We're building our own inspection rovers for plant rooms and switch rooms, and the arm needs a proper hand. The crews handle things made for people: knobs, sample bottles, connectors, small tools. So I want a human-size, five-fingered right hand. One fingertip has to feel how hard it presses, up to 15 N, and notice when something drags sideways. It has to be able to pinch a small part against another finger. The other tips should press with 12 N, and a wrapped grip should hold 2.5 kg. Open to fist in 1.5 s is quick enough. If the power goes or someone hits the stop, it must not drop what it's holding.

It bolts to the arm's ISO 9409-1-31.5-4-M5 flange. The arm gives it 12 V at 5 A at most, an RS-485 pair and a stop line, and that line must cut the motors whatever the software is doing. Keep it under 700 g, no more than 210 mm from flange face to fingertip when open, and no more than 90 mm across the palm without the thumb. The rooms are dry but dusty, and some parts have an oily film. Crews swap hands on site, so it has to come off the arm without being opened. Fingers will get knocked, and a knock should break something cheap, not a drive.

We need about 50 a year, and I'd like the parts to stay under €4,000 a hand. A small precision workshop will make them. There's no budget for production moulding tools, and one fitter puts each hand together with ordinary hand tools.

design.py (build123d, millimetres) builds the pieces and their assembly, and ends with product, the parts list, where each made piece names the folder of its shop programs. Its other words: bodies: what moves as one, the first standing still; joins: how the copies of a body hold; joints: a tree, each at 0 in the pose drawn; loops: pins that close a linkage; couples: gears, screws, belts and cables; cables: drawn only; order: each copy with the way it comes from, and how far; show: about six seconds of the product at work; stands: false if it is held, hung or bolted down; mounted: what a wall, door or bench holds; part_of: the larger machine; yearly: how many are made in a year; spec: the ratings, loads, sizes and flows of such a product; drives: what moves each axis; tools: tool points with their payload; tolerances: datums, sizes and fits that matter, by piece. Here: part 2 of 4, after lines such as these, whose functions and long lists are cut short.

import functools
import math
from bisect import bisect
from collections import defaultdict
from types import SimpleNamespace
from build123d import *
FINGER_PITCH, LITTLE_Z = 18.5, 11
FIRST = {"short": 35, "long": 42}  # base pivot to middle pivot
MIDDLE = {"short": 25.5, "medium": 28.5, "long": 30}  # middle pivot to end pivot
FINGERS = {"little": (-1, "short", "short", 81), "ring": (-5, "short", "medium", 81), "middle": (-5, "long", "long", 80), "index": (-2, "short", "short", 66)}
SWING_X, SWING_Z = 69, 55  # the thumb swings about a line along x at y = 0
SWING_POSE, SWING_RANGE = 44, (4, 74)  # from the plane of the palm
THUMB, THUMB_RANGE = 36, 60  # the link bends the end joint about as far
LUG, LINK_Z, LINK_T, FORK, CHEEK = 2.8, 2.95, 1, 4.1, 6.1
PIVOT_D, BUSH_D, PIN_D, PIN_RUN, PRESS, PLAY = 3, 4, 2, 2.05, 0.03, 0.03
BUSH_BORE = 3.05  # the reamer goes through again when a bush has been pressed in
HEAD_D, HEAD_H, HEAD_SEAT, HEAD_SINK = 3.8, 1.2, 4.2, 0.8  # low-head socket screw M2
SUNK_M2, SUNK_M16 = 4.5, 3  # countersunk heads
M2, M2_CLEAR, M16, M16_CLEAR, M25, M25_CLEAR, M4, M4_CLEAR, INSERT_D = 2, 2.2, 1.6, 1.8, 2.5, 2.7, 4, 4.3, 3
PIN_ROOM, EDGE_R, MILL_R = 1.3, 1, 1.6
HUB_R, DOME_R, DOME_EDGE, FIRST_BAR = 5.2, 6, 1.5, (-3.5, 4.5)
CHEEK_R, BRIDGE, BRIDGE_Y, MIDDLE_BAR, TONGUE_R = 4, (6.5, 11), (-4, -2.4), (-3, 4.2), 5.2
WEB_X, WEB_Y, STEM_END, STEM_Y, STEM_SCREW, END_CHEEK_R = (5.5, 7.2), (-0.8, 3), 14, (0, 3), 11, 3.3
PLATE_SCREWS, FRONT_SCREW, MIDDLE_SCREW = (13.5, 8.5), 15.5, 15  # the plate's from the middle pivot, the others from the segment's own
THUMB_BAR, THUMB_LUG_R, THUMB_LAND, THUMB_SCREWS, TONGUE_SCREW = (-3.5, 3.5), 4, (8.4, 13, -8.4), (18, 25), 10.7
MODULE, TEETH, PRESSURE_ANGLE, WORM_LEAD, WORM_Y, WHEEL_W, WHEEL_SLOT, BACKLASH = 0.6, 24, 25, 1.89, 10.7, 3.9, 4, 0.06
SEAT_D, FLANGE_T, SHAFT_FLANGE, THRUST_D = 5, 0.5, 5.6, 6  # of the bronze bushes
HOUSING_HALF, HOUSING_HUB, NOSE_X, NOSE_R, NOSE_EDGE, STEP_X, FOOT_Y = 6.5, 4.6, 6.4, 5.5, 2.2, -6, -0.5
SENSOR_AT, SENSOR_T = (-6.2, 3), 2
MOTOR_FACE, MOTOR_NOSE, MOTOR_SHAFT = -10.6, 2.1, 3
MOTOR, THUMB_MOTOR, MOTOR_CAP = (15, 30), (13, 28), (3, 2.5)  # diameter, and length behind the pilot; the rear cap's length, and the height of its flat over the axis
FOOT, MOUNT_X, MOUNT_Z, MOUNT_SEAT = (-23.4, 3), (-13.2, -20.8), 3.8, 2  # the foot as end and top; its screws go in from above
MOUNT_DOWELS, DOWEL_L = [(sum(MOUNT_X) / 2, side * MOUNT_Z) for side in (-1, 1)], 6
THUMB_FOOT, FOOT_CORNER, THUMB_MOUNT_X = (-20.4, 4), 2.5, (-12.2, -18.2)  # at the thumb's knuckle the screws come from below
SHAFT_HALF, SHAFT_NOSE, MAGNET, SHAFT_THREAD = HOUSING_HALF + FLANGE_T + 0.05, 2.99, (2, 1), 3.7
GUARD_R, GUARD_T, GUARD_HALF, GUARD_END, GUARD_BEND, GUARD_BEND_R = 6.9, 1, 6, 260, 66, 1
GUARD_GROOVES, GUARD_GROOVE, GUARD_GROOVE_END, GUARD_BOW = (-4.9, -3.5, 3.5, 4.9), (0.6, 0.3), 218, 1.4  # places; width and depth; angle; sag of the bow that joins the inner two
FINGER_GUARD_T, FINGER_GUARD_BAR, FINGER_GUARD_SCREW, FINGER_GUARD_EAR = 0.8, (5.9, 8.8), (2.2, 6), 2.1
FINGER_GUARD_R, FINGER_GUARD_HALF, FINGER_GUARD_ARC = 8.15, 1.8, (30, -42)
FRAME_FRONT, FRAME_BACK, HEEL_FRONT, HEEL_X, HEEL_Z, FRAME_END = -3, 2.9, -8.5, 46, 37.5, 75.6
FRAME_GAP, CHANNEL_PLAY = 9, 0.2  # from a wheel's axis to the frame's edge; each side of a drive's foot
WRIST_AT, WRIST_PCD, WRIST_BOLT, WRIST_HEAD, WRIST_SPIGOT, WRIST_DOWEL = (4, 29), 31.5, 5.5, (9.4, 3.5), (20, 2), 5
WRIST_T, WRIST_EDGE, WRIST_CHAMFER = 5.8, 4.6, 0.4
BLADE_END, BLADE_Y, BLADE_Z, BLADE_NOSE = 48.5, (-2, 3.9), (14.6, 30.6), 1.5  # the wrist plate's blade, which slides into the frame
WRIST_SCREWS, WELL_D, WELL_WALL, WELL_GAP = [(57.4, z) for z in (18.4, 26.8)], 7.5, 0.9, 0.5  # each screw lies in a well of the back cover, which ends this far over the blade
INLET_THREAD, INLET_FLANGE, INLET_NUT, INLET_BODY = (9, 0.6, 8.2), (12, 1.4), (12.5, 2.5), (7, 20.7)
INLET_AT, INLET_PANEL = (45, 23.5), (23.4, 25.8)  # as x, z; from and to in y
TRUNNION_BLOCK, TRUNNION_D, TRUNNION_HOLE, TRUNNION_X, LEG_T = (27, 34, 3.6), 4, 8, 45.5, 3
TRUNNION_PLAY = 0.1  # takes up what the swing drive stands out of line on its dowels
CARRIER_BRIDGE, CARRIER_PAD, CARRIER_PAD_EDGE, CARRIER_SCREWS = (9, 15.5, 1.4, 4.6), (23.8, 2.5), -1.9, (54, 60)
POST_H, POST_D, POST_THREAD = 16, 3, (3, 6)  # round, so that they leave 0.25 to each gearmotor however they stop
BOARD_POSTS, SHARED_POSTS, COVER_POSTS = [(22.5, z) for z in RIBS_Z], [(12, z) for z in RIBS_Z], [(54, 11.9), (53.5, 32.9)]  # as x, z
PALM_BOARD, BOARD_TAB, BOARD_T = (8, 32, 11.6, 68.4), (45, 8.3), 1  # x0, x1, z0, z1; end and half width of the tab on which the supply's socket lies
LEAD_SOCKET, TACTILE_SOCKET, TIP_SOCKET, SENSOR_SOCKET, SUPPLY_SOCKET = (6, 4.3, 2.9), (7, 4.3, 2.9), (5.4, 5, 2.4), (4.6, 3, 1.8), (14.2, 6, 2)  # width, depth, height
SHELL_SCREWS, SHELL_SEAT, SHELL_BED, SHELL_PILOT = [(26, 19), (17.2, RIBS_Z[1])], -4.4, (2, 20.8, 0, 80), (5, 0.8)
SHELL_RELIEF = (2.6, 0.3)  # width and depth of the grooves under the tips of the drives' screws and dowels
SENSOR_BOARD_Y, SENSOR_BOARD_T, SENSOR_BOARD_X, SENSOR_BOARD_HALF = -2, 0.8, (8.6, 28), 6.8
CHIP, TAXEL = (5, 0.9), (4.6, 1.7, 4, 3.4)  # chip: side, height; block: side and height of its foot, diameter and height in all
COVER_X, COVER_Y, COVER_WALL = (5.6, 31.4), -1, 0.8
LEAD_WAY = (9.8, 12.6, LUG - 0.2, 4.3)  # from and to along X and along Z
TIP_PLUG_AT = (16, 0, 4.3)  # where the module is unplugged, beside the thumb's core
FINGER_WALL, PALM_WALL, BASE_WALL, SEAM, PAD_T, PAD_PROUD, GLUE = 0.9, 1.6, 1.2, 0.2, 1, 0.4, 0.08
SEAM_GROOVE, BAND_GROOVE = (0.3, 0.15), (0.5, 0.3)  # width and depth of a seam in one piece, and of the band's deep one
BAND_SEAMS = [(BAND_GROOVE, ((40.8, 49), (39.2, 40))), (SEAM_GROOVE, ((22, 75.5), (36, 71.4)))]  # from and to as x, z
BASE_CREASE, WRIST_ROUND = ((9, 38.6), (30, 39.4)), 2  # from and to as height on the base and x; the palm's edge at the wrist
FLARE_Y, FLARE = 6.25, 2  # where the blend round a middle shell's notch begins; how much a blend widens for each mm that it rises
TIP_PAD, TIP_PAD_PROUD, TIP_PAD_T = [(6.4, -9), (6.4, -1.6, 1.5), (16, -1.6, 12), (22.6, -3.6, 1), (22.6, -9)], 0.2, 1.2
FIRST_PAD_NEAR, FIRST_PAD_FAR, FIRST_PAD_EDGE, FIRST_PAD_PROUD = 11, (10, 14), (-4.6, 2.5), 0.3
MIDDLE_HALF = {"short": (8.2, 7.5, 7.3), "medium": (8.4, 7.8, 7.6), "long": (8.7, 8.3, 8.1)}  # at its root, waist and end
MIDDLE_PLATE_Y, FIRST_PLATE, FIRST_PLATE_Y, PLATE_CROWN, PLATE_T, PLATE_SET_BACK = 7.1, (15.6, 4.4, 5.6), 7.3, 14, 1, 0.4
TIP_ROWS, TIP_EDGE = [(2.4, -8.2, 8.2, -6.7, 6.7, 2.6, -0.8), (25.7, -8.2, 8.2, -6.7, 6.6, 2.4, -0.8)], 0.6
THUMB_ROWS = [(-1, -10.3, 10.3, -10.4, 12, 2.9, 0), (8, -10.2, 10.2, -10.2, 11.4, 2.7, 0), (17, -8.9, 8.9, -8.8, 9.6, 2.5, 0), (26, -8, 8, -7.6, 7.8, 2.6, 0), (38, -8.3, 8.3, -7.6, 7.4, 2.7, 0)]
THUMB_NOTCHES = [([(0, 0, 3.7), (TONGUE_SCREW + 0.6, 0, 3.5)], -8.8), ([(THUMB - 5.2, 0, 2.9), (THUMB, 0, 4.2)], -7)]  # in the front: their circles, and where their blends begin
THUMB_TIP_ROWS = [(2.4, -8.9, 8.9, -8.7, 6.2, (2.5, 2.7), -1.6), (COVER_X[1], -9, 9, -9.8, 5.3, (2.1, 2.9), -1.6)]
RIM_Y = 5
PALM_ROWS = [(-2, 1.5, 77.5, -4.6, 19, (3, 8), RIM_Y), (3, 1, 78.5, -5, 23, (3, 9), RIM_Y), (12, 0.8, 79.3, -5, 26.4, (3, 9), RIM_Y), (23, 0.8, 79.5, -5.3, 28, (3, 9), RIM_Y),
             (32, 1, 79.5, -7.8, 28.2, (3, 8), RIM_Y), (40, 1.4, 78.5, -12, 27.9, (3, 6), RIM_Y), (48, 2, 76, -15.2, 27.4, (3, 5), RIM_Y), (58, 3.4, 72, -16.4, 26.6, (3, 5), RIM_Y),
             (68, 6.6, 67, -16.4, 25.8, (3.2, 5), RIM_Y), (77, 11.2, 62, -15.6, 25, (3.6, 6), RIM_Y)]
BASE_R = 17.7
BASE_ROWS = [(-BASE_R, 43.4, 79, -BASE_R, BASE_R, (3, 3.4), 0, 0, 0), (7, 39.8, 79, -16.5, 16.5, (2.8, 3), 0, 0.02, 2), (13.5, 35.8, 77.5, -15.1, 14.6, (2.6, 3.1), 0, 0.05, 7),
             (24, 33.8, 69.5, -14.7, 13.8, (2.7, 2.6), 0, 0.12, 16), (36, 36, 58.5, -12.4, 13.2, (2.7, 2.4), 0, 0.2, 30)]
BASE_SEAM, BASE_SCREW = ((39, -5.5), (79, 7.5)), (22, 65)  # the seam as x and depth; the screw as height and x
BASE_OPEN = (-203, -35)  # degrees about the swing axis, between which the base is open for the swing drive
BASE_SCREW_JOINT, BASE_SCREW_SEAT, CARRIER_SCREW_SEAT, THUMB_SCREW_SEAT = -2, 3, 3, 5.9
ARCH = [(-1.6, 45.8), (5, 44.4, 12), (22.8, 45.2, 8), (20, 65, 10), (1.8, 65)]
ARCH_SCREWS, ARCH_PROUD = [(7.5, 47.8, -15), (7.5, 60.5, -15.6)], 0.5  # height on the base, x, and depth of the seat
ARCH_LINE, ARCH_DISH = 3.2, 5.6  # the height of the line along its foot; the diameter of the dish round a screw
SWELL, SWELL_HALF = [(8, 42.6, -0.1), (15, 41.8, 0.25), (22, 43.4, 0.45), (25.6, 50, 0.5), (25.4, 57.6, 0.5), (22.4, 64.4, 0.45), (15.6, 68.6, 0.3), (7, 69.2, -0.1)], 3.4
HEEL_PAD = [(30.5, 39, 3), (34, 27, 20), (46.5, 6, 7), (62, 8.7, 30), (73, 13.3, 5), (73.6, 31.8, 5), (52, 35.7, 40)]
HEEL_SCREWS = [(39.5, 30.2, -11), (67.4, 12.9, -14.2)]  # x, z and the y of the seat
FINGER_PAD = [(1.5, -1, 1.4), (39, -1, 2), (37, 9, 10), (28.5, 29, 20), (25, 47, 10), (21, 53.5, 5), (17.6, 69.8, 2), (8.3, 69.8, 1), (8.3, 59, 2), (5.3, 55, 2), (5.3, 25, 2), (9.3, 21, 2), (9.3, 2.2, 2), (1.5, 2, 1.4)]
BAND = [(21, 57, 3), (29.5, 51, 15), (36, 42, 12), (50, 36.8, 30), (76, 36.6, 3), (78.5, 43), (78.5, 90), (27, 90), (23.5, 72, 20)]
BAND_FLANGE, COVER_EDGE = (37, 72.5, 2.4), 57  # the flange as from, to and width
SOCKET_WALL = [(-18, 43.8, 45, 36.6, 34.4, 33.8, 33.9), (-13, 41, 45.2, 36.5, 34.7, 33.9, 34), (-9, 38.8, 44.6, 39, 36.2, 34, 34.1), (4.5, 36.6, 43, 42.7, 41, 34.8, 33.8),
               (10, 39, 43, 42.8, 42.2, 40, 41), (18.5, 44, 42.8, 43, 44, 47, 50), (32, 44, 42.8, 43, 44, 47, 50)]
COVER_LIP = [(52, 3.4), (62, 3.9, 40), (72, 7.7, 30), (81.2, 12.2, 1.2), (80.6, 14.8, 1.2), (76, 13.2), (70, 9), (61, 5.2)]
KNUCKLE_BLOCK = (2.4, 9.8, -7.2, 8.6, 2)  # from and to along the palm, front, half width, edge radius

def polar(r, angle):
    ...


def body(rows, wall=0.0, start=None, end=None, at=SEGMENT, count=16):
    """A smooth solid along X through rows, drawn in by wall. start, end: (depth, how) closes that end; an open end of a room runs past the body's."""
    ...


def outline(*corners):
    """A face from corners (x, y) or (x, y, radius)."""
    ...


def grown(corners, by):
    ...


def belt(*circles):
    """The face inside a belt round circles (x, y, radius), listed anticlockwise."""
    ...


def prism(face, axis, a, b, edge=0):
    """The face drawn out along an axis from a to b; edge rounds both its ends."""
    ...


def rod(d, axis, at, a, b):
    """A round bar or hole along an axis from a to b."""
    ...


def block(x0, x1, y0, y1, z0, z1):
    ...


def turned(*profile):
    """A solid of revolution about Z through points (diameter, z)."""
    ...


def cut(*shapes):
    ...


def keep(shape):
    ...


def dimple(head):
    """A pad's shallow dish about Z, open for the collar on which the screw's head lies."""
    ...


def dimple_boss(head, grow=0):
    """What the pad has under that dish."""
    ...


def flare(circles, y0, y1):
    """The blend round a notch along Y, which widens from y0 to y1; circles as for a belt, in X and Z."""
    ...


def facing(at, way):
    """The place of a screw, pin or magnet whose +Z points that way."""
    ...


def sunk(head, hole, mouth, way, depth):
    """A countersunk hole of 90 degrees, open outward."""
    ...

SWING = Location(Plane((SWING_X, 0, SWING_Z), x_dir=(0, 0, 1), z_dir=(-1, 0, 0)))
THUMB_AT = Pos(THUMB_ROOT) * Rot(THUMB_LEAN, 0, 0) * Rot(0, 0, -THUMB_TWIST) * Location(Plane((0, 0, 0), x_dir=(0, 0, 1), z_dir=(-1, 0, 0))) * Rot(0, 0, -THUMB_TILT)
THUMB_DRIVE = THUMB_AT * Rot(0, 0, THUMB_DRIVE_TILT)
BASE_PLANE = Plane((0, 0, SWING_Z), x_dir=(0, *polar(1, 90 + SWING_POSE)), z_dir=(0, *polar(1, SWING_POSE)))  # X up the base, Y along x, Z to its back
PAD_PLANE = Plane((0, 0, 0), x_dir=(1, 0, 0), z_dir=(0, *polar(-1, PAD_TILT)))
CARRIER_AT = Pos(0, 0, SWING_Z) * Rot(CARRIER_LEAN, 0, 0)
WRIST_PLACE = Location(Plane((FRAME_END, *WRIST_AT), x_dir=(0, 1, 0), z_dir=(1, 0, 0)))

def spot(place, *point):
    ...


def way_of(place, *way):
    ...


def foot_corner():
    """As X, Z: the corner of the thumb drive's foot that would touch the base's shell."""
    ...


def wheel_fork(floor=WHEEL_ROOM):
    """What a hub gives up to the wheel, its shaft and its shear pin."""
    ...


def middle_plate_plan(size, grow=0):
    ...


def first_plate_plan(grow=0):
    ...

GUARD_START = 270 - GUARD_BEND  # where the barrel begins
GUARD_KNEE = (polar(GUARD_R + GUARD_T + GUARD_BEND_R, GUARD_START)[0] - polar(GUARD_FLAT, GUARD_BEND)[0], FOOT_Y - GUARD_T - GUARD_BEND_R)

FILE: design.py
def guard_side():
    """Foot, bend, a short flat and the barrel."""
    with BuildSketch(mode=Mode.PRIVATE) as side:
        with BuildLine():
            for t in (0, GUARD_T):
                knee, barrel = CenterArc(GUARD_KNEE, GUARD_BEND_R + GUARD_T - t, 90, -GUARD_BEND), CenterArc((0, 0), GUARD_R + t, GUARD_START, GUARD_END - GUARD_START)
                Line((THUMB_FOOT[0], FOOT_Y - t), knee @ 0)
                Line(knee @ 1, barrel @ 0)
            Line((THUMB_FOOT[0], FOOT_Y), (THUMB_FOOT[0], FOOT_Y - GUARD_T))
            Line(polar(GUARD_R, GUARD_END), polar(GUARD_R + GUARD_T, GUARD_END))
        make_face()
    return side.sketch_local


def guard_bow(aside=0):
    """Round the barrel from the grooves' ends, and across it."""
    half = GUARD_GROOVES[2]
    return Edge.make_three_point_arc((0, -half - aside), (-GUARD_BOW - aside, 0), (0, half + aside))


@functools.cache
def make_thumb_guard():
    """The polished barrel over the thumb's wheel; its foot lies between housing and carrier."""
    width, depth = GUARD_GROOVE
    with BuildPart() as part:
        add(prism(guard_side(), "Z", -GUARD_HALF, GUARD_HALF))
        for z in GUARD_GROOVES:
            cut(prism(outline((0, 0), polar(14, GUARD_GROOVE_END), polar(14, GUARD_END + 5)), "Z", z - width / 2, z + width / 2) - rod(2 * (GUARD_R + GUARD_T - depth), "Z", (0, 0), -7, 7))
        bow = Face(Wire([outer := guard_bow(width / 2), inner := guard_bow(-width / 2), *(Edge.make_line(outer @ k, inner @ k) for k in (0, 1))]))
        cut(Rot(0, 0, GUARD_GROOVE_END) * prism(bow, "X", GUARD_R, 9) - rod(2 * (GUARD_R + GUARD_T - depth), "Z", (0, 0), -7, 7))
        cut(*[rod(M2_CLEAR, "Y", (x, z), -2, 0) for x in THUMB_MOUNT_X for z in (0, MOUNT_Z)], prism(foot_corner(), "Y", -2, 0))
    return part.part


# The tongue leaves the bar by a knee, and a short flat leads to its curl; all bends have the sheet's thickness as their radius
FINGER_GUARD_FLAT = (polar(FINGER_GUARD_R + 2 * FINGER_GUARD_T, FINGER_GUARD_ARC[0])[0] - NOSE_X - 2 * FINGER_GUARD_T) / polar(1, FINGER_GUARD_ARC[0])[1]
FINGER_GUARD_KNEE = (NOSE_X + 2 * FINGER_GUARD_T, polar(FINGER_GUARD_R + 2 * FINGER_GUARD_T, FINGER_GUARD_ARC[0])[1] + polar(FINGER_GUARD_FLAT, FINGER_GUARD_ARC[0])[0])


def finger_guard_tongue():
    (start, end), bar = FINGER_GUARD_ARC, FINGER_GUARD_BAR[0]
    with BuildSketch(mode=Mode.PRIVATE) as side:
        with BuildLine():
            for t in (0, FINGER_GUARD_T):
                knee, curl = CenterArc(FINGER_GUARD_KNEE, 2 * FINGER_GUARD_T - t, 180, start), CenterArc((0, 0), FINGER_GUARD_R + t, start, end - start)
                Line((NOSE_X + t, bar), knee @ 0)
                Line(knee @ 1, curl @ 0)
            Line((NOSE_X, bar), (NOSE_X + FINGER_GUARD_T, bar))
            Line(polar(FINGER_GUARD_R, end), polar(FINGER_GUARD_R + FINGER_GUARD_T, end))
        make_face()
    return side.sketch_local


def finger_guard_ear():
    """From its bend back to the screw."""
    (low, high), root = FINGER_GUARD_BAR, NOSE_X - FINGER_GUARD_T
    return belt((*FINGER_GUARD_SCREW, FINGER_GUARD_EAR), (root, low, 0), (root, high, 0))


@functools.cache
def make_finger_guard():
    """Keeps knocks, dirt and skin off a finger's wheel. As the finger straightens, the tongue runs into the fork of its core."""
    t, root = FINGER_GUARD_T, NOSE_X - FINGER_GUARD_T
    round_nose = lambda grow: outline((0, -HOUSING_HALF - grow), (NOSE_X + grow, -HOUSING_HALF - grow, t + grow), (NOSE_X + grow, HOUSING_HALF + grow, t + grow), (0, HOUSING_HALF + grow))
    with BuildPart() as part:
        add(prism(round_nose(t) - round_nose(0), "Y", *FINGER_GUARD_BAR))
        keep(block(root, 9, 0, 9, -9, 9))
        add([prism(finger_guard_ear(), "Z", z, z + t) for z in (HOUSING_HALF, -HOUSING_HALF - t)])
        add(prism(finger_guard_tongue(), "Z", -FINGER_GUARD_HALF, FINGER_GUARD_HALF))
        cut(*[sunk(SUNK_M16, M16_CLEAR, (*FINGER_GUARD_SCREW, side * (HOUSING_HALF + t)), (0, 0, -side), 2) for side in (-1, 1)])
    return part.part


# ================================================================ frame

def carrier_pad(out, along):
    """A point of the carrier's plan, measured from the face that takes the thumb's drive."""
    drive = CARRIER_AT.inverse() * THUMB_DRIVE
    middle, inward = Vector(spot(drive, sum(THUMB_MOUNT_X) / 2, FOOT_Y - GUARD_T, 0)), Vector(way_of(drive, 0, 1, 0))
    return middle.X - out * inward.X - along * inward.Y, middle.Y - out * inward.Y + along * inward.X


def carrier_leg():
    return belt((0, 0, HUB_R), (0, CARRIER_BRIDGE[0], 1.9))


def carrier_fillets():
    """Where a leg meets the bridge."""
    low = CARRIER_BRIDGE[0]
    with BuildSketch(mode=Mode.PRIVATE) as side:
        add([carrier_leg(), outline((-8, low), (8, low), (8, low + 3), (-8, low + 3))])
        fillet([v for v in side.vertices() if abs(v.Y - low) < 0.01 and abs(v.X) < 4], MILL_R)
    return side.sketch_local


@functools.cache
def make_thumb_carrier():
    """A bail from the swing wheel to the outboard bearing, with a slanted pad for the knuckle's drive."""
    low, high, front, back = CARRIER_BRIDGE
    top, thick = CARRIER_PAD
    drive = CARRIER_AT.inverse() * THUMB_DRIVE
    pad = [carrier_pad(0, CARRIER_PAD_EDGE), (*carrier_pad(thick, CARRIER_PAD_EDGE), 1), (*carrier_pad(thick, 7.5), 1)]
    plan = outline(*pad, (*carrier_pad(0, 10), 3), (TRUNNION_X, back, 2), (SWING_X + LUG, back), (SWING_X + LUG, -2), (SWING_X - LUG, -2), (SWING_X - LUG, front, MILL_R),
                   (TRUNNION_X + LEG_T + 3.5, front, MILL_R), (TRUNNION_X + LEG_T, -1.6, 2), (TRUNNION_X + LEG_T, -3.4), (*carrier_pad(0, 7.2), MILL_R))
    with BuildPart() as part:
        add(prism(plan, "Z", low, high))
        add(prism(outline(*pad, carrier_pad(1, 9), carrier_pad(0, 7.5)), "Z", high, top))
        for ends in ((TRUNNION_X, TRUNNION_X + LEG_T), (SWING_X - LUG, SWING_X + LUG)):
            add([prism(carrier_leg(), "X", *ends), prism(carrier_fillets(), "X", *ends) & prism(plan, "Z", 0, low)])
        cut(*[Location(Plane((SWING_X, 0, 0), x_dir=(0, 0, 1), z_dir=(-1, 0, 0))) * s for s in wheel_fork()])
        cut(facing((TRUNNION_X, 0, 0), (1, 0, 0)) * turned((0, 0), (SEAT_D + 0.4, 0), (SEAT_D, 0.2), (SEAT_D, LEG_T), (0, LEG_T)))
        for x in THUMB_MOUNT_X:
            cut(*[drive * rod(d, "Y", (x, z), FOOT_Y - GUARD_T - thick - 0.1, FOOT_Y) for d, z in ((M2_CLEAR, MOUNT_Z), (PIN_D, 0))])
        # The pad's top edge is chamfered for the guard's bend
        cut(Solid.make_loft([Wire.make_polygon([(*carrier_pad(out, along), top + up) for out, up in ((-0.2, -1.2), (1.2, 0.2), (-0.2, 0.2))]) for along in (-3, 10)]))
        cut(*[rod(M2, "Y", (x, (low + high) / 2), front - 0.5, back + 1) for x in CARRIER_SCREWS])
    return part.part


TRUNNION_STEP, TRUNNION_JOURNAL = TRUNNION_X - FLANGE_T - 0.3, BUSH_BORE - TRUNNION_PLAY
TRUNNION_PROFILE = [(0, TRUNNION_BLOCK[1] - 6), (TRUNNION_D - 0.4, TRUNNION_BLOCK[1] - 6), (TRUNNION_D + PRESS, TRUNNION_BLOCK[1] - 5.5), (TRUNNION_D + PRESS, TRUNNION_BLOCK[1]), (5, TRUNNION_BLOCK[1]),
                    (5, TRUNNION_STEP - 0.5), (4, TRUNNION_STEP), (TRUNNION_JOURNAL, TRUNNION_STEP), (TRUNNION_JOURNAL, TRUNNION_X + 2.1), (TRUNNION_JOURNAL - 0.6, TRUNNION_X + 2.4), (0, TRUNNION_X + 2.4)]


@functools.cache
def make_trunnion():
    with BuildPart() as part:
        add(turned(*TRUNNION_PROFILE))
    return part.part


def finger_z(name):
    return LITTLE_Z + FINGER_PITCH * list(FINGERS).index(name)


def finger_base(name):
    return Location(Plane((FINGERS[name][0], 0, finger_z(name)), x_dir=(-1, 0, 0), z_dir=(0, 0, -1)))


def on_frame(drive, points):
    """Points of a drive's foot as the frame's x, z."""
    return [spot(drive, x, FOOT_Y, z)[::2] for x, z in points]


FRAME_DRIVES = [*map(finger_base, FINGERS), SWING]
FRAME_SCREWS = [at for drive in FRAME_DRIVES for at in on_frame(drive, [(x, side * MOUNT_Z) for x in MOUNT_X for side in (-1, 1)])]
FRAME_DOWELS = [at for drive in FRAME_DRIVES for at in on_frame(drive, MOUNT_DOWELS)]
LITTLE_EDGE, RING_EDGE, _, INDEX_EDGE = (row[0] + FRAME_GAP for row in FINGERS.values())
FRAME = [(LITTLE_EDGE, 5, 1), (40, 5, 20), (60, 8.2, 20), (69, 10.2, 5), (FRAME_END, 14), (FRAME_END, SWING_Z - FRAME_GAP, 1), (SWING_X - HOUSING_HALF, SWING_Z - FRAME_GAP, 1), (SWING_X - HOUSING_HALF, 35.2, 2),
         (52, 35.2, 6), (48, 33.6, 6), (41, 33.6, 6), (TRUNNION_BLOCK[1], 46, 4), (TRUNNION_BLOCK[1], SWING_Z + TRUNNION_BLOCK[2]), (TRUNNION_BLOCK[0], SWING_Z + TRUNNION_BLOCK[2]), (26, 75, 3),
         (INDEX_EDGE, 75, 1), (INDEX_EDGE, 60.4, 1.6), (RING_EDGE, 58.4, 1), (RING_EDGE, 23.2, 1), (LITTLE_EDGE, 22.4, 1.6)]


def channel(drive):
    """The bed of a drive's foot, open toward its wheel."""
    end, half = FOOT[0] - MILL_R, HOUSING_HALF + CHANNEL_PLAY
    corners = on_frame(drive, [(0, -half), (end, -half), (end, half), (0, half)])
    return outline(corners[0], *[(*at, MILL_R) for at in corners[1:3]], corners[3])


def blade_bed():
    start, (z0, z1) = BLADE_END - 0.5, BLADE_Z
    return outline((start, z0 - 0.05, MILL_R), (FRAME_END + 5, z0 - 0.05), (FRAME_END + 5, z1 + 0.05), (start, z1 + 0.05, MILL_R))


@functools.cache
def make_palm_frame():
    """A slab 5.9 thick, 11.4 at the heel, with a channel for each drive: 12 N on each of four straight fingers stress it to under 60 MPa."""
    with BuildPart() as part:
        add(prism(outline(*FRAME), "Y", HEEL_FRONT, FRAME_BACK))
        cut(block(0, HEEL_X, -9, FRAME_FRONT, 0, 80), block(0, 80, -9, FRAME_FRONT, HEEL_Z, 80))
        add(block(*TRUNNION_BLOCK[:2], -TRUNNION_BLOCK[2], TRUNNION_BLOCK[2], SWING_Z - TRUNNION_BLOCK[2], SWING_Z + TRUNNION_BLOCK[2]))
        cut(facing((TRUNNION_BLOCK[1], 0, SWING_Z), (-1, 0, 0)) * turned((0, 0), (TRUNNION_D, 0), (TRUNNION_D, TRUNNION_HOLE), (0, TRUNNION_HOLE + 1.2)))
        cut(*[prism(channel(drive), "Y", FOOT_Y, 4) for drive in FRAME_DRIVES], prism(blade_bed(), "Y", BLADE_Y[0], 4))
        cut(*[rod(PIN_D, "Y", at, -9, 4) for at in FRAME_DOWELS], *[rod(M4, "Y", at, -9, 4) for at in WRIST_SCREWS], rod(M25, "Y", HEEL_SCREWS[1][:2], -9, 4))
        cut(*[rod(M2, "Y", at, -9, 4) for at in FRAME_SCREWS + BOARD_POSTS + SHARED_POSTS + COVER_POSTS + SHELL_SCREWS + [HEEL_SCREWS[0][:2]]])
        cut(*[rod(SHELL_PILOT[0], "Y", at, -4, FRAME_FRONT + SHELL_PILOT[1]) for at in SHELL_SCREWS])
    return part.part


def wrist_outline(grow=0):
    bolts = [(*polar(WRIST_PCD / 2, a), WRIST_EDGE + grow) for a in (45, 135, 225, 315)]
    return belt(*bolts, (WRIST_PCD / 2, 0, WRIST_EDGE - 0.9 + grow))


def head_rooms():
    """A step in each corner of the plate's back, for a bolt's head."""
    near = polar(WRIST_PCD / 2, 45)[0] - WRIST_HEAD[0] / 2
    return [Rot(0, 0, a) * outline((near, near, WRIST_HEAD[0] / 2), (22, near), (22, 22), (near, 22)).faces()[0] for a in (0, 90, 180, 270)]


def blade_plan():
    """As the hand's x, z."""
    (z0, z1), nose = BLADE_Z, BLADE_END + BLADE_NOSE
    return outline((FRAME_END, z0), (FRAME_END, z1), (nose, z1), (BLADE_END, z1 - BLADE_NOSE), (BLADE_END, z0 + BLADE_NOSE), (nose, z0))


@functools.cache
def make_wrist_plate():
    """Z points to the arm, X to the back of the hand."""
    # The plate is bolted to the arm first. The closed hand slides over the blade up to the plate, and two screws clamp it there through the wells in its back.
    spigot, high = WRIST_SPIGOT
    with BuildPart() as part:
        with BuildSketch():
            add(wrist_outline())
        extrude(amount=WRIST_T)
        chamfer(part.edges().group_by(Axis.Z)[-1], WRIST_CHAMFER)
        with Locations((0, 0, WRIST_T)):
            with PolarLocations(WRIST_PCD / 2, 4, 45):
                Hole(WRIST_BOLT / 2)
            with Locations((WRIST_PCD / 2, 0)):
                Hole(WRIST_DOWEL / 2)
            Cylinder((spigot - PLAY) / 2, high, align=(Align.CENTER, Align.CENTER, Align.MIN))
        chamfer(part.edges().group_by(Axis.Z)[-1], WRIST_CHAMFER)
        cut(*[prism(room, "Z", 0, WRIST_HEAD[1]) for room in head_rooms()])
        add(WRIST_PLACE.inverse() * prism(blade_plan(), "Y", *BLADE_Y))
        cut(*[WRIST_PLACE.inverse() * rod(M4_CLEAR, "Y", at, *BLADE_Y) for at in WRIST_SCREWS])
    return part.part


# ================================================================ finger shells

@functools.cache
def first_body(size, wall=0.0):
    length = FIRST[size]
    return body([(2, -8.6, 8.6, -8.6, 8.2, 3, 0), (12, -8.7, 8.7, -9, 8.3, 2.9, 0), (length - 12, -8.3, 8.3, -8.5, 8, 2.8, 0), (length + 1, -8.3, 8.3, -8, 7.9, 2.8, 0)], wall, count=10)


@functools.cache
def first_tube(size):
    """Both halves in one, cut back at each end as far as the joints bend."""
    length = FIRST[size]
    with BuildPart() as part:
        add(first_body(size))
        cut(first_body(size, FINGER_WALL + 0.1))
        keep(prism(outline((7.7, 10), (7.7, 4.6, 2), (3.7, 2.4, 1.5), (3.7, -1.6, 1), (7.7, -2.4, 1.5), (7.7, -10), (length - 11, -10), (length - 6.6, -3.4, 2), (length - 4.6, -1.5, 2), (length - 4.4, 3, 3),
                           (length - PLATE_SET_BACK, 6.2, 1), (length - PLATE_SET_BACK, 10)), "Z", -10, 10))
    return part.part


def first_seam(size, shift):
    """All that lies behind the S-shaped seam."""
    length = FIRST[size]
    return prism(outline((0, 1.2 + shift), (11, 1.2 + shift, 5), (17, -1 + shift, 5), (length, -0.6 + shift), (length, 12), (0, 12)), "Z", -10, 10)


def first_plate_place(size):
    return Location(Plane((FIRST[size] - PLATE_SET_BACK, FIRST_PLATE_Y, 0), x_dir=(-1, 0, 0), z_dir=(0, 1, 0)))


def plate_bed(plan):
    """The recess for a crowned plate."""
    return prism(plan, "Z", -2, 3) - rod(2 * (PLATE_CROWN - GLUE), "X", (0, -PLATE_CROWN), -3, 22)


def first_back(size):
    length = FIRST[size]
    with BuildPart() as part:
        add(first_tube(size))
        keep(first_seam(size, SEAM / 2))
        add(prism(belt((length - PLATE_SCREWS[0], 0, 2.6), (length - PLATE_SCREWS[1], 0, 2.6)), "Y", FIRST_BAR[1], FIRST_PLATE_Y - 0.1))
        add(prism(outline((length - 16.5, -3), (length - PLATE_SET_BACK, -3.8), (length - PLATE_SET_BACK, 3.8), (length - 16.5, 3)), "Y", FIRST_PLATE_Y - 1.1, FIRST_PLATE_Y - 0.1))
        cut(first_plate_place(size) * plate_bed(first_plate_plan(0.15)), *[rod(M16_CLEAR, "Y", (length - x, 0), 3, 10) for x in PLATE_SCREWS])
    return part.part


def first_pad_plan(size, grow=0):
    (y, radius), (side, front) = FIRST_PAD_EDGE, (FIRST[size] - back for back in FIRST_PAD_FAR)
    return prism(grown([(FIRST_PAD_NEAR, -10.5), (FIRST_PAD_NEAR, y, radius), (side, y, radius), (front, -10.5)], grow), "Z", -10, 10)


def first_front(size):
    with BuildPart() as part:
        add(first_tube(size))
        cut(first_seam(size, -SEAM / 2))
        # The wall is doubled under the pad, and a rib rests on the core
        add(first_pad_plan(size, 0.8) & first_body(size, 0.5) - first_body(size, 1.6))
        add(prism(belt((12, 0, 2.6), (FIRST[size] - 13, 0, 2.6)), "Y", -7.6, FIRST_BAR[0]))
        cut(first_pad_plan(size, 0.1) - first_body(size, PAD_T - FIRST_PAD_PROUD + GLUE))
        cut(rod(M2_CLEAR, "Y", (FRONT_SCREW, 0), -10, 0), rod(HEAD_SEAT, "Y", (FRONT_SCREW, 0), -10, FIRST_BAR[0] - 2))
    return part.part


def first_pad(size):
    with BuildPart() as part:
        add(first_body(size, -FIRST_PAD_PROUD))
        keep(first_pad_plan(size))
        cut(first_body(size, PAD_T - FIRST_PAD_PROUD))
    return part.part


def middle_body(size, wall=0.0):
    length, (root, waist, end) = MIDDLE[size], MIDDLE_HALF[size]
    return body([(-1, -root, root, -7.2, 7.8, 2.9, 0), (7, -(root + waist) / 2, (root + waist) / 2, -7.1, 7.7, 2.9, 0), (length - 11, -waist, waist, -7, 7.2, 2.8, 0), (length, -end, end, -6.9, 6.7, 2.8, 0)], wall, count=10)


MIDDLE_PLATE_PLACE = Location(Plane((0.3, MIDDLE_PLATE_Y, 0), x_dir=(1, 0, 0), z_dir=(0, 1, 0)))


def middle_shell(size):
    length = MIDDLE[size]
    with BuildPart() as part:
        add(middle_body(size))
        cut(middle_body(size, FINGER_WALL))
        add(prism(outline((0, -3.9), (10.6, -3.6), (10.6, 3.6), (0, 3.9)), "Y", 6.15, 7))
        add(prism(belt((MIDDLE_SCREW, 0, 2.7), (MIDDLE_SCREW + 0.5, 0, 2.7)), "Y", -6.2, MIDDLE_BAR[0]))
        keep(prism(outline((0.3, 10), (0.3, 3.6, 1), (2.4, 1.2, 2), (2.8, -1.6, 2), (5.4, -3.6, 2), (11.2, -10), (length - 11, -10), (length - 7.3, -3.4, 2), (length - 4, -1.4, 2), (length - 3.8, 2.6, 3),
                           (length - 1.3, 4.6, 1), (length - 1.3, 10)), "Z", -10, 10))
        notch, (width, depth) = [(length - TONGUE_R + LUG + 0.1, 0, LUG + 0.3), (length + 2, 0, LUG + 0.4)], SEAM_GROOVE
        cut(prism(belt(*notch), "Y", 2, 10), flare(notch, FLARE_Y, FLARE_Y + 1))
        cut(block(0, length, -width / 2, width / 2, -10, 10) - middle_body(size, depth))  # a seam runs along each side
        cut(MIDDLE_PLATE_PLACE * plate_bed(middle_plate_plan(size, 0.25)))
        cut(rod(M2_CLEAR, "Y", (MIDDLE_SCREW, 0), -10, 0), rod(HEAD_SEAT, "Y", (MIDDLE_SCREW, 0), -10, MIDDLE_BAR[0] - 2))
    return part.part


@functools.cache
def tip_body(wall=0.0):
    return body(TIP_ROWS, wall, end=(21, "dome"), count=20)


def knuckle_pocket(lug):
    """Room in a tip for the end knuckle and its stem, and for the lug that turns in it."""
    return [prism(outline((WEB_X[1] + 0.1, WEB_Y[0] - 0.1), (WEB_X[1] + 0.1, WEB_Y[1] + 0.15), (1, END_CHEEK_R + 0.1), (1, -7), (3.2, -6)), "Z", -CHEEK - 0.15, CHEEK + 0.15, 0.7),
            block(1, STEM_END + 0.5, STEM_Y[0] - 0.1, STEM_Y[1] + 0.1, -LUG - 0.1, LUG + 0.1), rod(2 * lug, "Z", (0, 0), -LUG - 0.3, LUG + 0.3)]


def tip_pad_plan(grow=0):
    return prism(grown(TIP_PAD, grow), "Z", -10, 10)


@functools.cache
def make_fingertip():
    with BuildPart() as part:
        add(tip_body())
        fillet(part.faces().sort_by(Axis.X)[0].edges(), TIP_EDGE)
        cut(prism(outline((2, -2.5), (5.6, -7.6), (0, -7.6), (0, -2.5)), "Z", -9, 9), *knuckle_pocket(TONGUE_R + 0.3))
        cut(tip_pad_plan(0.1) - tip_body(TIP_PAD_T - TIP_PAD_PROUD + GLUE))
        cut(rod(M2_CLEAR, "Y", (STEM_SCREW, 0), -9, STEM_Y[1] + 0.8), rod(HEAD_SEAT, "Y", (STEM_SCREW, 0), -9, STEM_Y[0] - 3))
    return part.part


@functools.cache
def make_tip_pad():
    with BuildPart() as part:
        add(tip_body(-TIP_PAD_PROUD))
        keep(tip_pad_plan())
        cut(tip_body(TIP_PAD_T - TIP_PAD_PROUD))
    return part.part


# ================================================================ thumb shells and tactile module

@functools.cache
def thumb_tube():
    with BuildPart() as part:
        add(body(THUMB_ROWS, count=14))
        cut(body(THUMB_ROWS, 1, count=14))
        keep(prism(outline((3.2, 14), (3.2, 6.5, 3), (0.6, 2.5, 3), (0.6, -1.5, 4), (7.6, -12), (THUMB - 6.8, -12), (THUMB - 5.6, -4.6, 2), (THUMB - 3.8, -1.2, 1.5), (THUMB - 3.9, 1.8, 2), (THUMB + 1.6, 4.2, 1), (THUMB + 1.6, 14)), "Z", -13, 13))
    return part.part


def thumb_seam(shift):
    return prism(outline((-1, 0.8 + shift), (8, 0.8 + shift, 20), (17, -0.8 + shift, 30), (THUMB + 3, -0.8 + shift), (THUMB + 3, 15), (-1, 15)), "Z", -13, 13)

@functools.cache
def make_thumb_back():
    with BuildPart() as part:
        add(thumb_tube())
        keep(thumb_seam(SEAM / 2))
        add(prism(belt((THUMB_SCREWS[0], 0, 2.8), (THUMB_SCREWS[1], 0, 2.8)), "Y", THUMB_BAR[1], 11) & body(THUMB_ROWS, 0.5, count=14))
        for x in THUMB_SCREWS:
            cut(rod(M2_CLEAR, "Y", (x, 0), 0, 12), rod(HEAD_SEAT, "Y", (x, 0), THUMB_SCREW_SEAT, 12))
    return part.part


@functools.cache
def make_thumb_front():
    with BuildPart() as part:
        add(thumb_tube())
        cut(thumb_seam(-SEAM / 2))
        add(prism(belt((THUMB_SCREWS[0], 0, 2.7), (THUMB_SCREWS[1], 0, 2.7)), "Y", -11, THUMB_BAR[0]) & body(THUMB_ROWS, 0.5, count=14))
        cut(*[rod(INSERT_D, "Y", (x, 0), THUMB_BAR[0] - 3.2, 0) for x in THUMB_SCREWS])
        add(Pos(TIP_PLUG_AT) * block(-TIP_SOCKET[1], 0, -11, -TIP_SOCKET[0] / 2, 0, 6) & body(THUMB_ROWS, 0.5, count=14))  # a shelf for the tactile module's socket
        for notch, y in THUMB_NOTCHES:
            cut(prism(belt(*notch), "Y", -13, -4), flare(notch, y, y - 1.4))
    return part.part


@functools.cache
def thumb_tip_body(wall=0.0):
    return body(THUMB_TIP_ROWS, wall, end=(21, "dome"), count=24)


def sensor_board_plan(grow=0):
    """As X, Z."""
    return belt((SENSOR_BOARD_X[0] + 1.4, SENSOR_BOARD_HALF - 1.4, 1.4 + grow), (SENSOR_BOARD_X[0] + 1.4, 1.4 - SENSOR_BOARD_HALF, 1.4 + grow), (16, 1.5 - SENSOR_BOARD_HALF, 1.5 + grow),
                (SENSOR_BOARD_X[1] - 4.8, 0, 4.8 + grow), (16, SENSOR_BOARD_HALF - 1.5, 1.5 + grow))


@functools.cache
def make_thumb_cradle():
    x0, x1, z0, z1 = LEAD_WAY
    with BuildPart() as part:
        add(thumb_tip_body())
        cut(block(COVER_X[0], 33, -11, COVER_Y, -10, 10), prism(outline((2, -2), (3.8, -9.5), (0, -9.5), (0, -2)), "Z", -10, 10))
        # A ramp locates the cover, and a rim carries the board; its capacitors lie inside the rim, and its lead passes beside the stem
        add(prism(outline((5, 0), (5, -6.5), (SENSOR_BOARD_X[0] - 0.1, SENSOR_BOARD_Y - 0.6), (SENSOR_BOARD_X[0] - 0.1, 0)), "Z", -10, 10) & thumb_tip_body(COVER_WALL + 0.1))
        add(prism(sensor_board_plan(-0.2), "Y", SENSOR_BOARD_Y, COVER_Y + 0.2))
        cut(prism(sensor_board_plan(-1.2), "Y", -3, COVER_Y + 0.1), prism(outline((1, 2.5), (x0, 2.5), (x0, -3), (x1, -3), (x1, 4.3, 2), (1, 4.3)), "Z", z0, z1), *knuckle_pocket(THUMB_LUG_R + 1.4))
        cut(rod(M2_CLEAR, "Y", (STEM_SCREW, 0), STEM_Y[1], 9), rod(HEAD_SEAT, "Y", (STEM_SCREW, 0), STEM_Y[1] + 1, 9))
    return part.part


TAXEL_FOOT = SENSOR_BOARD_Y - SENSOR_BOARD_T - CHIP[1]


def cover_room():
    """Its flat ceiling lies on the three taxels."""
    return thumb_tip_body(COVER_WALL) & block(COVER_X[0] - 1, 33, TAXEL_FOOT - TAXEL[3], 1, -10, 10)


@functools.cache
def make_sensor_cover():
    with BuildPart() as part:
        add(thumb_tip_body())
        keep(block(COVER_X[0], 33, -11, COVER_Y, -10, 10))
        cut(cover_room())
    return part.part


@functools.cache
def make_taxel_block():
    side, foot, round_d, high = TAXEL
    with BuildPart() as part:
        with BuildSketch():
            RectangleRounded(side, side, 0.5)
        extrude(amount=foot)
        Cylinder(round_d / 2, high, align=(Align.CENTER, Align.CENTER, Align.MIN))
        fillet(part.edges().sort_by(Axis.Z)[-1], 0.8)
        with Locations((0, 0, high)):
            Hole(MAGNET[0] / 2, MAGNET[1])
    return part.part


@functools.cache
def make_sensor_board():
    with BuildPart() as part:
        with BuildSketch():
            add(sensor_board_plan())
        extrude(amount=SENSOR_BOARD_T)
    return part.part


# ================================================================ thumb base

@functools.cache
def base_body(wall=0.0):
    return body(BASE_ROWS, wall, start=(BASE_R, "barrel"), at=BASE_PLANE, count=24)


def swing_sector(a, b, x0, x1):
    """Between two angles about the swing axis, counted from the front (-y) upward."""
    return prism(outline((0, SWING_Z), *[(-polar(40, a + (b - a) * k / 4)[0], SWING_Z + polar(40, a + (b - a) * k / 4)[1]) for k in range(5)]), "X", x0, x1)


def thumb_motor_room():
    return THUMB_DRIVE * rod(THUMB_MOTOR[0] + 0.6, "X", (WORM_Y, 0), MOTOR_FACE - THUMB_MOTOR[1] - 0.3, MOTOR_FACE)


def base_openings():
    """The knuckle above; below, the swing drive, the leads and the wrist plate."""
    knuckle = THUMB_AT * prism(outline((-0.6, 30), (-0.4, -3, 10), (-4.2, -11, 10), (-4.2, -30), (20, -30), (20, 30)), "Z", -25, 25)
    nose = THUMB_DRIVE * prism(belt((WORM_Y, 0, NOSE_R + 0.4), (WORM_Y + 6, 0, NOSE_R + 0.4)), "X", -0.5, 12)
    wrist = Pos(0, 0, SWING_Z) * Rot(SWING_POSE - SWING_RANGE[1], 0, 0) * block(FRAME_END - 0.5, 90, -30, 30, -30, -9.8)
    bent = THUMB_AT * Rot(0, 0, -THUMB_RANGE) * (body(THUMB_ROWS, -0.4, count=14) & block(0.2, 30, -15, 1, -15, 15))
    passed = Vector(0, SWING_Z) + Vector(polar(4, SWING_POSE))  # the front slides on past the swing's angle sensor
    sensor = prism(belt((0, SWING_Z, 5), (passed.X, passed.Y, 5)), "X", SWING_X, SWING_X + HOUSING_HALF + SENSOR_T + 0.4)
    # The notch for the wrist plate lets the thumb swing right forward
    return [knuckle, bent, nose, thumb_motor_room(), sensor, swing_sector(-145, -64, 46.4, SWING_X - HOUSING_HALF), swing_sector(*BASE_OPEN, SWING_X - HOUSING_HALF - 0.5, 90), wrist, rod(6, "X", (0, SWING_Z), 30, 45)]


@functools.cache
def base_shell():
    with BuildPart() as part:
        add(base_body())
        cut(base_body(BASE_WALL))
        cut(*base_openings())
    return part.part


def base_seam(shift):
    """All that lies behind the seam, which steps back to the trunnion."""
    (x0, d0), (x1, d1) = BASE_SEAM
    slope = (d1 - d0) / (x1 - x0)
    behind = prism(outline((20, d0 + slope * (20 - x0) + shift), (90, d0 + slope * (90 - x0) + shift), (90, 30), (20, 30)), "X", -30, 60)
    return Location(BASE_PLANE) * (behind - block(-2.8 - shift, 2.8 + shift, 25, 47, -30, 0))


def motor_rear(name):
    return FINGERS[name][0] - MOTOR_FACE + MOTOR[1]


def motor_hollow(grow=0):
    """Where the base's back passes the cap over the index finger's gearmotor as the thumb swings flat."""
    y, (z0, z1) = WORM_Y - MOTOR[0] / 2 - 0.8 - grow, (finger_z("index") - SWING_Z + side * (MOTOR[0] / 2 + 2 + grow) for side in (-1, 1))
    room = prism(outline((y, z0, 2 + grow), (30, z0, 2 + grow), (30, z1, 2 + grow), (y, z1, 2 + grow)), "X", 25, motor_rear("index") + 1.7 + grow, 1 + grow)
    return Pos(0, 0, SWING_Z) * Rot(SWING_POSE - SWING_RANGE[0], 0, 0) * room


def swing_hood(wall=0):
    """Over the nose of the swing drive, which the base's back passes as the thumb swings flat."""
    half = HOUSING_HALF + 0.4 + wall
    drum = prism(Face(Wire.make_circle(WORM_Y + NOSE_R + 1 + wall, Plane((0, SWING_Z, 0)))), "X", SWING_X - half, SWING_X + half, NOSE_R + wall)
    return drum & swing_sector(BASE_OPEN[0] + SWING_RANGE[0] - SWING_POSE - 6 - 4 * wall, BASE_OPEN[0] + 2 * (wall == 0), 50, 90)


@functools.cache
def make_base_back():
    at, height, face = Location(BASE_PLANE), sum(CARRIER_BRIDGE[:2]) / 2, CARRIER_BRIDGE[3]
    with BuildPart() as part:
        add(base_shell())
        keep(base_seam(SEAM / 2))
        add(motor_hollow(FINGER_WALL) & base_body(BASE_WALL / 2))
        add(swing_hood(FINGER_WALL) - base_body(BASE_WALL / 2))
        cut(motor_hollow(), swing_hood())
        add(CARRIER_AT * prism(belt(*[(x, height, 3) for x in CARRIER_SCREWS]), "Y", face, 20) & base_body(BASE_WALL / 2))
        add(at * rod(5.8, "Z", BASE_SCREW, BASE_SCREW_JOINT, 20) & base_body(BASE_WALL / 2))
        for x in CARRIER_SCREWS:
            cut(CARRIER_AT * rod(M2_CLEAR, "Y", (x, height), 0, 20), CARRIER_AT * rod(HEAD_SEAT, "Y", (x, height), face + CARRIER_SCREW_SEAT, 20))
        cut(at * rod(M2_CLEAR, "Z", BASE_SCREW, -3, 20), at * rod(HEAD_SEAT, "Z", BASE_SCREW, BASE_SCREW_SEAT, 20))
    return part.part


ARCH_PLACES = [Location(BASE_PLANE) * facing(at, (0, 0, -1)) for at in ARCH_SCREWS]


def arch(grow=0):
    return Location(BASE_PLANE) * prism(grown(ARCH, grow), "Z", -25, -8)


def arch_marks():
    """The shallow dishes round the arched pad's screws, and the line along its foot."""
    width, depth = SEAM_GROOVE
    line = Location(BASE_PLANE) * block(ARCH_LINE - width / 2, ARCH_LINE + width / 2, ARCH_SCREWS[0][1], 70, -25, -6)
    return [mark - base_body(depth - ARCH_PROUD) for mark in [line, *(place * rod(ARCH_DISH, "Z", (0, 0), -4, 4) for place in ARCH_PLACES)]]


def swell():
    """A low ridge whose flanks run out into the shell."""
    def on_shell(at, out):
        point = min((p for p, _ in base_body().find_intersection_points(Axis(BASE_PLANE.from_local_coords(at), BASE_PLANE.z_dir))), key=lambda p: p.dot(BASE_PLANE.z_dir))
        return point - BASE_PLANE.z_dir * out

    crest, ribs = [Vector(row[:2]) for row in SWELL], []
    for k, (at, (*_, high)) in enumerate(zip(crest, SWELL)):
        aside = (crest[min(k + 1, len(crest) - 1)] - crest[max(k - 1, 0)]).normalized().rotate(Axis.Z, 90) * SWELL_HALF
        a, b = on_shell(at - aside, -0.25), on_shell(at + aside, -0.25)
        ribs.append(Wire([Edge.make_three_point_arc(a, on_shell(at, high), b), Edge.make_three_point_arc(b, on_shell(at, -0.7), a)]))
    return Solid.make_loft(ribs)


@functools.cache
def make_base_front():
    at = Location(BASE_PLANE)
    with BuildPart() as part:
        add([base_shell(), swell()])
        cut(base_seam(-SEAM / 2))
        add(at * rod(5.4, "Z", BASE_SCREW, -20, BASE_SCREW_JOINT) & base_body(BASE_WALL / 2))
        add(arch(0.8) & base_body(BASE_WALL / 3) - base_body(BASE_WALL + 0.2))  # the wall is thicker under the pad
        cut(arch(0.1) - base_body(PAD_T - ARCH_PROUD + GLUE))
        for place in ARCH_PLACES:  # each screw bears on an insert, and squeezes no rubber
            add([place * turned((0, -3.2), (5, -3.2), (7, -0.6), (7, 3), (0, 3)) & base_body(BASE_WALL - 0.2), place * rod(HEAD_SEAT - 0.2, "Z", (0, 0), -3.2, 0)])
            cut(place * rod(INSERT_D, "Z", (0, 0), -5, 0), place * rod(HEAD_SEAT, "Z", (0, 0), 0, 3))
        cut(at * rod(INSERT_D, "Z", BASE_SCREW, BASE_SCREW_JOINT - 4, 0), thumb_motor_room())
        cut(at * prism(belt(*[(*end, BAND_GROOVE[0] / 2) for end in BASE_CREASE]), "Z", -25, -8) - base_body(SEAM_GROOVE[1]))
    return part.part


@functools.cache
def make_arched_pad():
    with BuildPart() as part:
        add(base_body(-ARCH_PROUD))
        keep(arch())
        cut(base_body(PAD_T - ARCH_PROUD), *[place * rod(HEAD_SEAT, "Z", (0, 0), -4, 4) for place in ARCH_PLACES], *arch_marks())
    return part.part


# ================================================================ palm

@functools.cache
def palm_body(wall=0.0):
    return body([(x, -z1, -z0, *rest) for x, z0, z1, *rest in PALM_ROWS], wall, start=(2, "flat"), count=30)


def socket(grow=0.0):
    """The room in which the thumb base swings."""
    plans = [outline((90, floor - grow), (a - grow, floor - grow, 3.5), (b - grow, 49 - grow / 2, 12), (c - grow, 57), (d - grow, 68), (e - grow, 90), (90, 90)) for _, floor, a, b, c, d, e in SOCKET_WALL]
    return Solid.make_loft([Plane.XZ.offset(-row[0]) * plan.faces()[0].outer_wire() for row, plan in zip(SOCKET_WALL, plans)], ruled=True)


def pad_zone(face, grow=0):
    return Solid.extrude(PAD_PLANE.offset(-45) * face, PAD_PLANE.z_dir * 70) & block(-5, 85, -25, 1.2 + grow, -5, 85)


def heel_zone(grow=0):
    return pad_zone(grown(HEEL_PAD, grow))


def band_zone(grow=0):
    return prism(grown(BAND, grow), "Y", -25, RIM_Y - 0.6)


@functools.cache
def palm_hollow():
    """The whole palm as one wall, closed at the wrist."""
    with BuildPart() as part:
        add(palm_body())
        fillet(part.faces().sort_by(Axis.X)[-1].edges(), WRIST_ROUND)
        cut(palm_body(PALM_WALL) - block(PALM_ROWS[-1][0] - 1.4, 90, -30, 30, -5, 85))
        cut(WRIST_PLACE * prism(wrist_outline(0.25), "Z", -1, 9))
    return part.part


def socket_wall(y0, y1):
    """The wall between the index finger's motor and the thumb base, before the socket is cut."""
    return socket(1.2) & block(0, 47, y0, y1, 46, 95) & palm_body(PALM_WALL / 2)


def finger_ways():
    """Open toward the fingers: for the first segment, the housing's hub, the angle sensor, the housing's nose, and the guard's ears."""
    ways = []
    for name, (x, *_) in FINGERS.items():
        z, end = finger_z(name), max(x + 5.7, 3.2)
        ways.append([block(-9, x + 2.4, -12, 2.4, max(z - 9.3, LITTLE_Z - 8.8), z + 9.3), block(-9, x + 5.7, -12, 3, z - 6.8, z + 6.8), block(-9, max(x + 5, 0), -3.8, 6, z, min(z + 12, 76.4)),
                     prism(outline((-9, z - 6.8), (end, z - 6.8, 2), (end, z + 6.8, 2), (-9, z + 6.8)), "Y", -1, WORM_Y + HOUSING_HALF + 0.4),
                     block(-9, x + 0.4, 3.5, FINGER_GUARD_BAR[1] + 0.4, z - 7.7, z + 7.7)])
    return ways


HEEL_SEATS = [(facing((x, y, z), (0, -1, 0)), *screw) for (x, z, y), screw in zip(HEEL_SCREWS, ((HEAD_D, M2_CLEAR), (4.7, M25_CLEAR)))]


def finger_pad_zone(grow=0):
    return pad_zone(grown(FINGER_PAD, grow), grow)


@functools.cache
def make_palm_shell():
    start, end, front, half, edge = KNUCKLE_BLOCK
    with BuildPart() as part:
        add(palm_hollow())
        keep(block(-9, 85, -25, RIM_Y - 0.6, -5, 85))
        cut(band_zone(0.1), block(60, 85, -25, 6, BAND[5][1], 85))
        for name, (x, *_) in FINGERS.items():
            knuckle = block(x + start, x + end, front, 1, finger_z(name) - half, finger_z(name) + half)
            add(knuckle.fillet(edge, knuckle.edges()) - palm_body(PALM_WALL / 2))
        add(block(*SHELL_BED[:2], SHELL_SEAT, FRAME_FRONT, *SHELL_BED[2:]) & palm_body(PALM_WALL / 2))  # under the fingers the shell lies on the frame
        for drive, side in [(finger_base(name), side) for name in FINGERS for side in (-1, 1)]:
            tips = on_frame(drive, [(x, side * MOUNT_Z) for x in MOUNT_X])
            cut(prism(belt(*[(*at, SHELL_RELIEF[0] / 2) for at in tips]), "Y", FRAME_FRONT - SHELL_RELIEF[1], FRAME_FRONT))
        cut(*[way for ways in finger_ways() for way in ways], prism(grown(FRAME, 0.2), "Y", FRAME_FRONT, FRAME_BACK) & block(0, 30, -9, 9, 0, 80))
        cut(block(-9, FINGERS["little"][0] + 2.2, 0, 6, LITTLE_Z - 8, LITTLE_Z))  # with the fingers straight, the shell comes off past the last shaft's screw
        for x, z, y in HEEL_SCREWS:
            reach = y - (FRAME_FRONT if x < HEEL_X else HEEL_FRONT)
            add(facing((x, y, z), (0, -1, 0)) * turned((0, reach), (5.5, reach), (5.5, -3), (13, 0.8), (13, 5), (0, 5)) & palm_body(PALM_WALL / 2))
        add([rod(7, "Y", at, SHELL_SEAT, FRAME_FRONT) + rod(SHELL_PILOT[0] - 0.3, "Y", at, SHELL_SEAT, FRAME_FRONT + SHELL_PILOT[1]) for at in SHELL_SCREWS])
        cut(heel_zone(0.1) - palm_body(PAD_T - PAD_PROUD + GLUE))
        cut(finger_pad_zone(0.1) - palm_body(PAD_T - PAD_PROUD + GLUE))
        cut(*[sunk(SUNK_M2, M2_CLEAR, (x, SHELL_SEAT, z), (0, 1, 0), 3) for x, z in SHELL_SCREWS])
        for place, head, hole in HEEL_SEATS:  # a collar rises through the pad, so the screw bears on the shell
            cut(place * dimple_boss(head, 0.15) & heel_zone())
            add(place * rod(head + 0.2, "Z", (0, 0), -2 * PAD_T, 0))
            cut(place * rod(hole, "Z", (0, 0), -10, 0))
    return part.part


@functools.cache
def make_thumb_band():
    with BuildPart() as part:
        add(palm_body(-PAD_PROUD))
        cut(palm_body(PALM_WALL))
        keep(band_zone())
        add(socket_wall(-25, RIM_Y - 0.6))
        # Along the heel the band is doubled, and a flange is glued under the shell
        doubled = block(*BAND_FLANGE[:2], -25, -8, 25, 50) - palm_body(2 * PALM_WALL)
        add([doubled & band_zone() & palm_body(PALM_WALL / 2), doubled & band_zone(BAND_FLANGE[2]) & palm_body(PALM_WALL + GLUE)])
        cut(socket(), WRIST_PLACE * prism(wrist_outline(0.25), "Z", -1, 9), rod(5.6, "X", (0, SWING_Z), 25, 46), block(30, 46, 0, 6, SWING_Z - 2.8, SWING_Z + 2.8))
        cut(*[rod(MOTOR[0] + 0.8, "X", (WORM_Y, finger_z(name)), 25, 46) for name in ("middle", "index")])
        for (width, depth), ends in BAND_SEAMS:
            cut(prism(belt(*[(*at, width / 2) for at in ends]), "Y", -25, 0) - palm_body(depth - PAD_PROUD))
    return part.part


@functools.cache
def make_heel_pad():
    with BuildPart() as part:
        add(palm_body(-PAD_PROUD))
        keep(heel_zone())
        cut(palm_body(PAD_T - PAD_PROUD))
        for place, head, _ in HEEL_SEATS:
            add(place * dimple_boss(head) & palm_body(PAD_T / 4) & heel_zone(-0.2))
            cut(place * dimple(head))
    return part.part


@functools.cache
def make_finger_pad():
    with BuildPart() as part:
        add(palm_body(-PAD_PROUD))
        keep(finger_pad_zone())
        cut(palm_body(PAD_T - PAD_PROUD))
    return part.part


BOARD_Y = FRAME_BACK + POST_H
COVER_SEAT = BOARD_Y + BOARD_T + 1.5
INLET_PLACE = Location(Plane((INLET_AT[0], INLET_PANEL[0], INLET_AT[1]), x_dir=(1, 0, 0), z_dir=(0, 1, 0)))


def motor_room(name, wall=0):
    """Round the end of a finger's gearmotor: the index finger's stands out into the thumb's socket, the little finger's lies close to the wall."""
    return prism(belt(*[(y, finger_z(name), MOTOR[0] / 2 + 0.4 + wall) for y in (0, WORM_Y)]), "X", 28 + 2 * wall, motor_rear(name) + 0.4 + wall, 0.6 * (wall > 0))


def inlet_neck(play, low, high):
    """The socket's thread with its two flats."""
    d, _, flats = INLET_THREAD
    return rod(d + play, "Z", (0, 0), low, high) & block(-d, d, -(flats + play) / 2, (flats + play) / 2, low, high)


@functools.cache
def make_back_cover():
    with BuildPart() as part:
        add(palm_hollow())
        keep(block(-9, 85, RIM_Y - 0.6 + SEAM, 30, -5, 85))
        add(socket_wall(RIM_Y - 0.6 + SEAM, 30))
        add(prism(outline(*COVER_LIP), "Y", RIM_Y - 0.6 + SEAM, RIM_Y + 3.5) - WRIST_PLACE * prism(wrist_outline(0.3), "Z", -1, 9))
        cut(socket() - block(0, 90, BASE_R + 1, 40, 0, COVER_EDGE))
        add(motor_room("index", FINGER_WALL) & socket(0.6) & block(0, 90, RIM_Y - 0.6 + SEAM, 30, 0, 90))
        cut(motor_room("index"), motor_room("little"), *[way for ways in finger_ways() for way in ways[2:]])
        # A flat panel for the supply's socket, with a well for its nut
        add(INLET_PLACE * rod(INLET_NUT[0] + 4, "Z", (0, 0), 0, 6) & palm_body(PALM_WALL / 2))
        cut(INLET_PLACE * rod(INLET_NUT[0] + 1.5, "Z", (0, 0), INLET_PANEL[1] - INLET_PANEL[0], 8), INLET_PLACE * inlet_neck(0.2, -1, 8))
        for x, z in SHARED_POSTS + COVER_POSTS:
            add(rod(6, "Y", (x, z), BOARD_Y + BOARD_T * ((x, z) in SHARED_POSTS), 30) & palm_body(PALM_WALL / 2))
            cut(rod(M2_CLEAR, "Y", (x, z), 15, 30), rod(HEAD_SEAT, "Y", (x, z), COVER_SEAT, 30))
        # The wells lead the wrist's screws and their key past the leads, so the hand goes on and off the arm closed
        add([rod(WELL_D + 2 * WELL_WALL, "Y", at, BLADE_Y[1] + WELL_GAP, 30) & palm_body(PALM_WALL / 2) for at in WRIST_SCREWS])
        cut(*[rod(WELL_D, "Y", at, 0, 30) for at in WRIST_SCREWS])
    return part.part
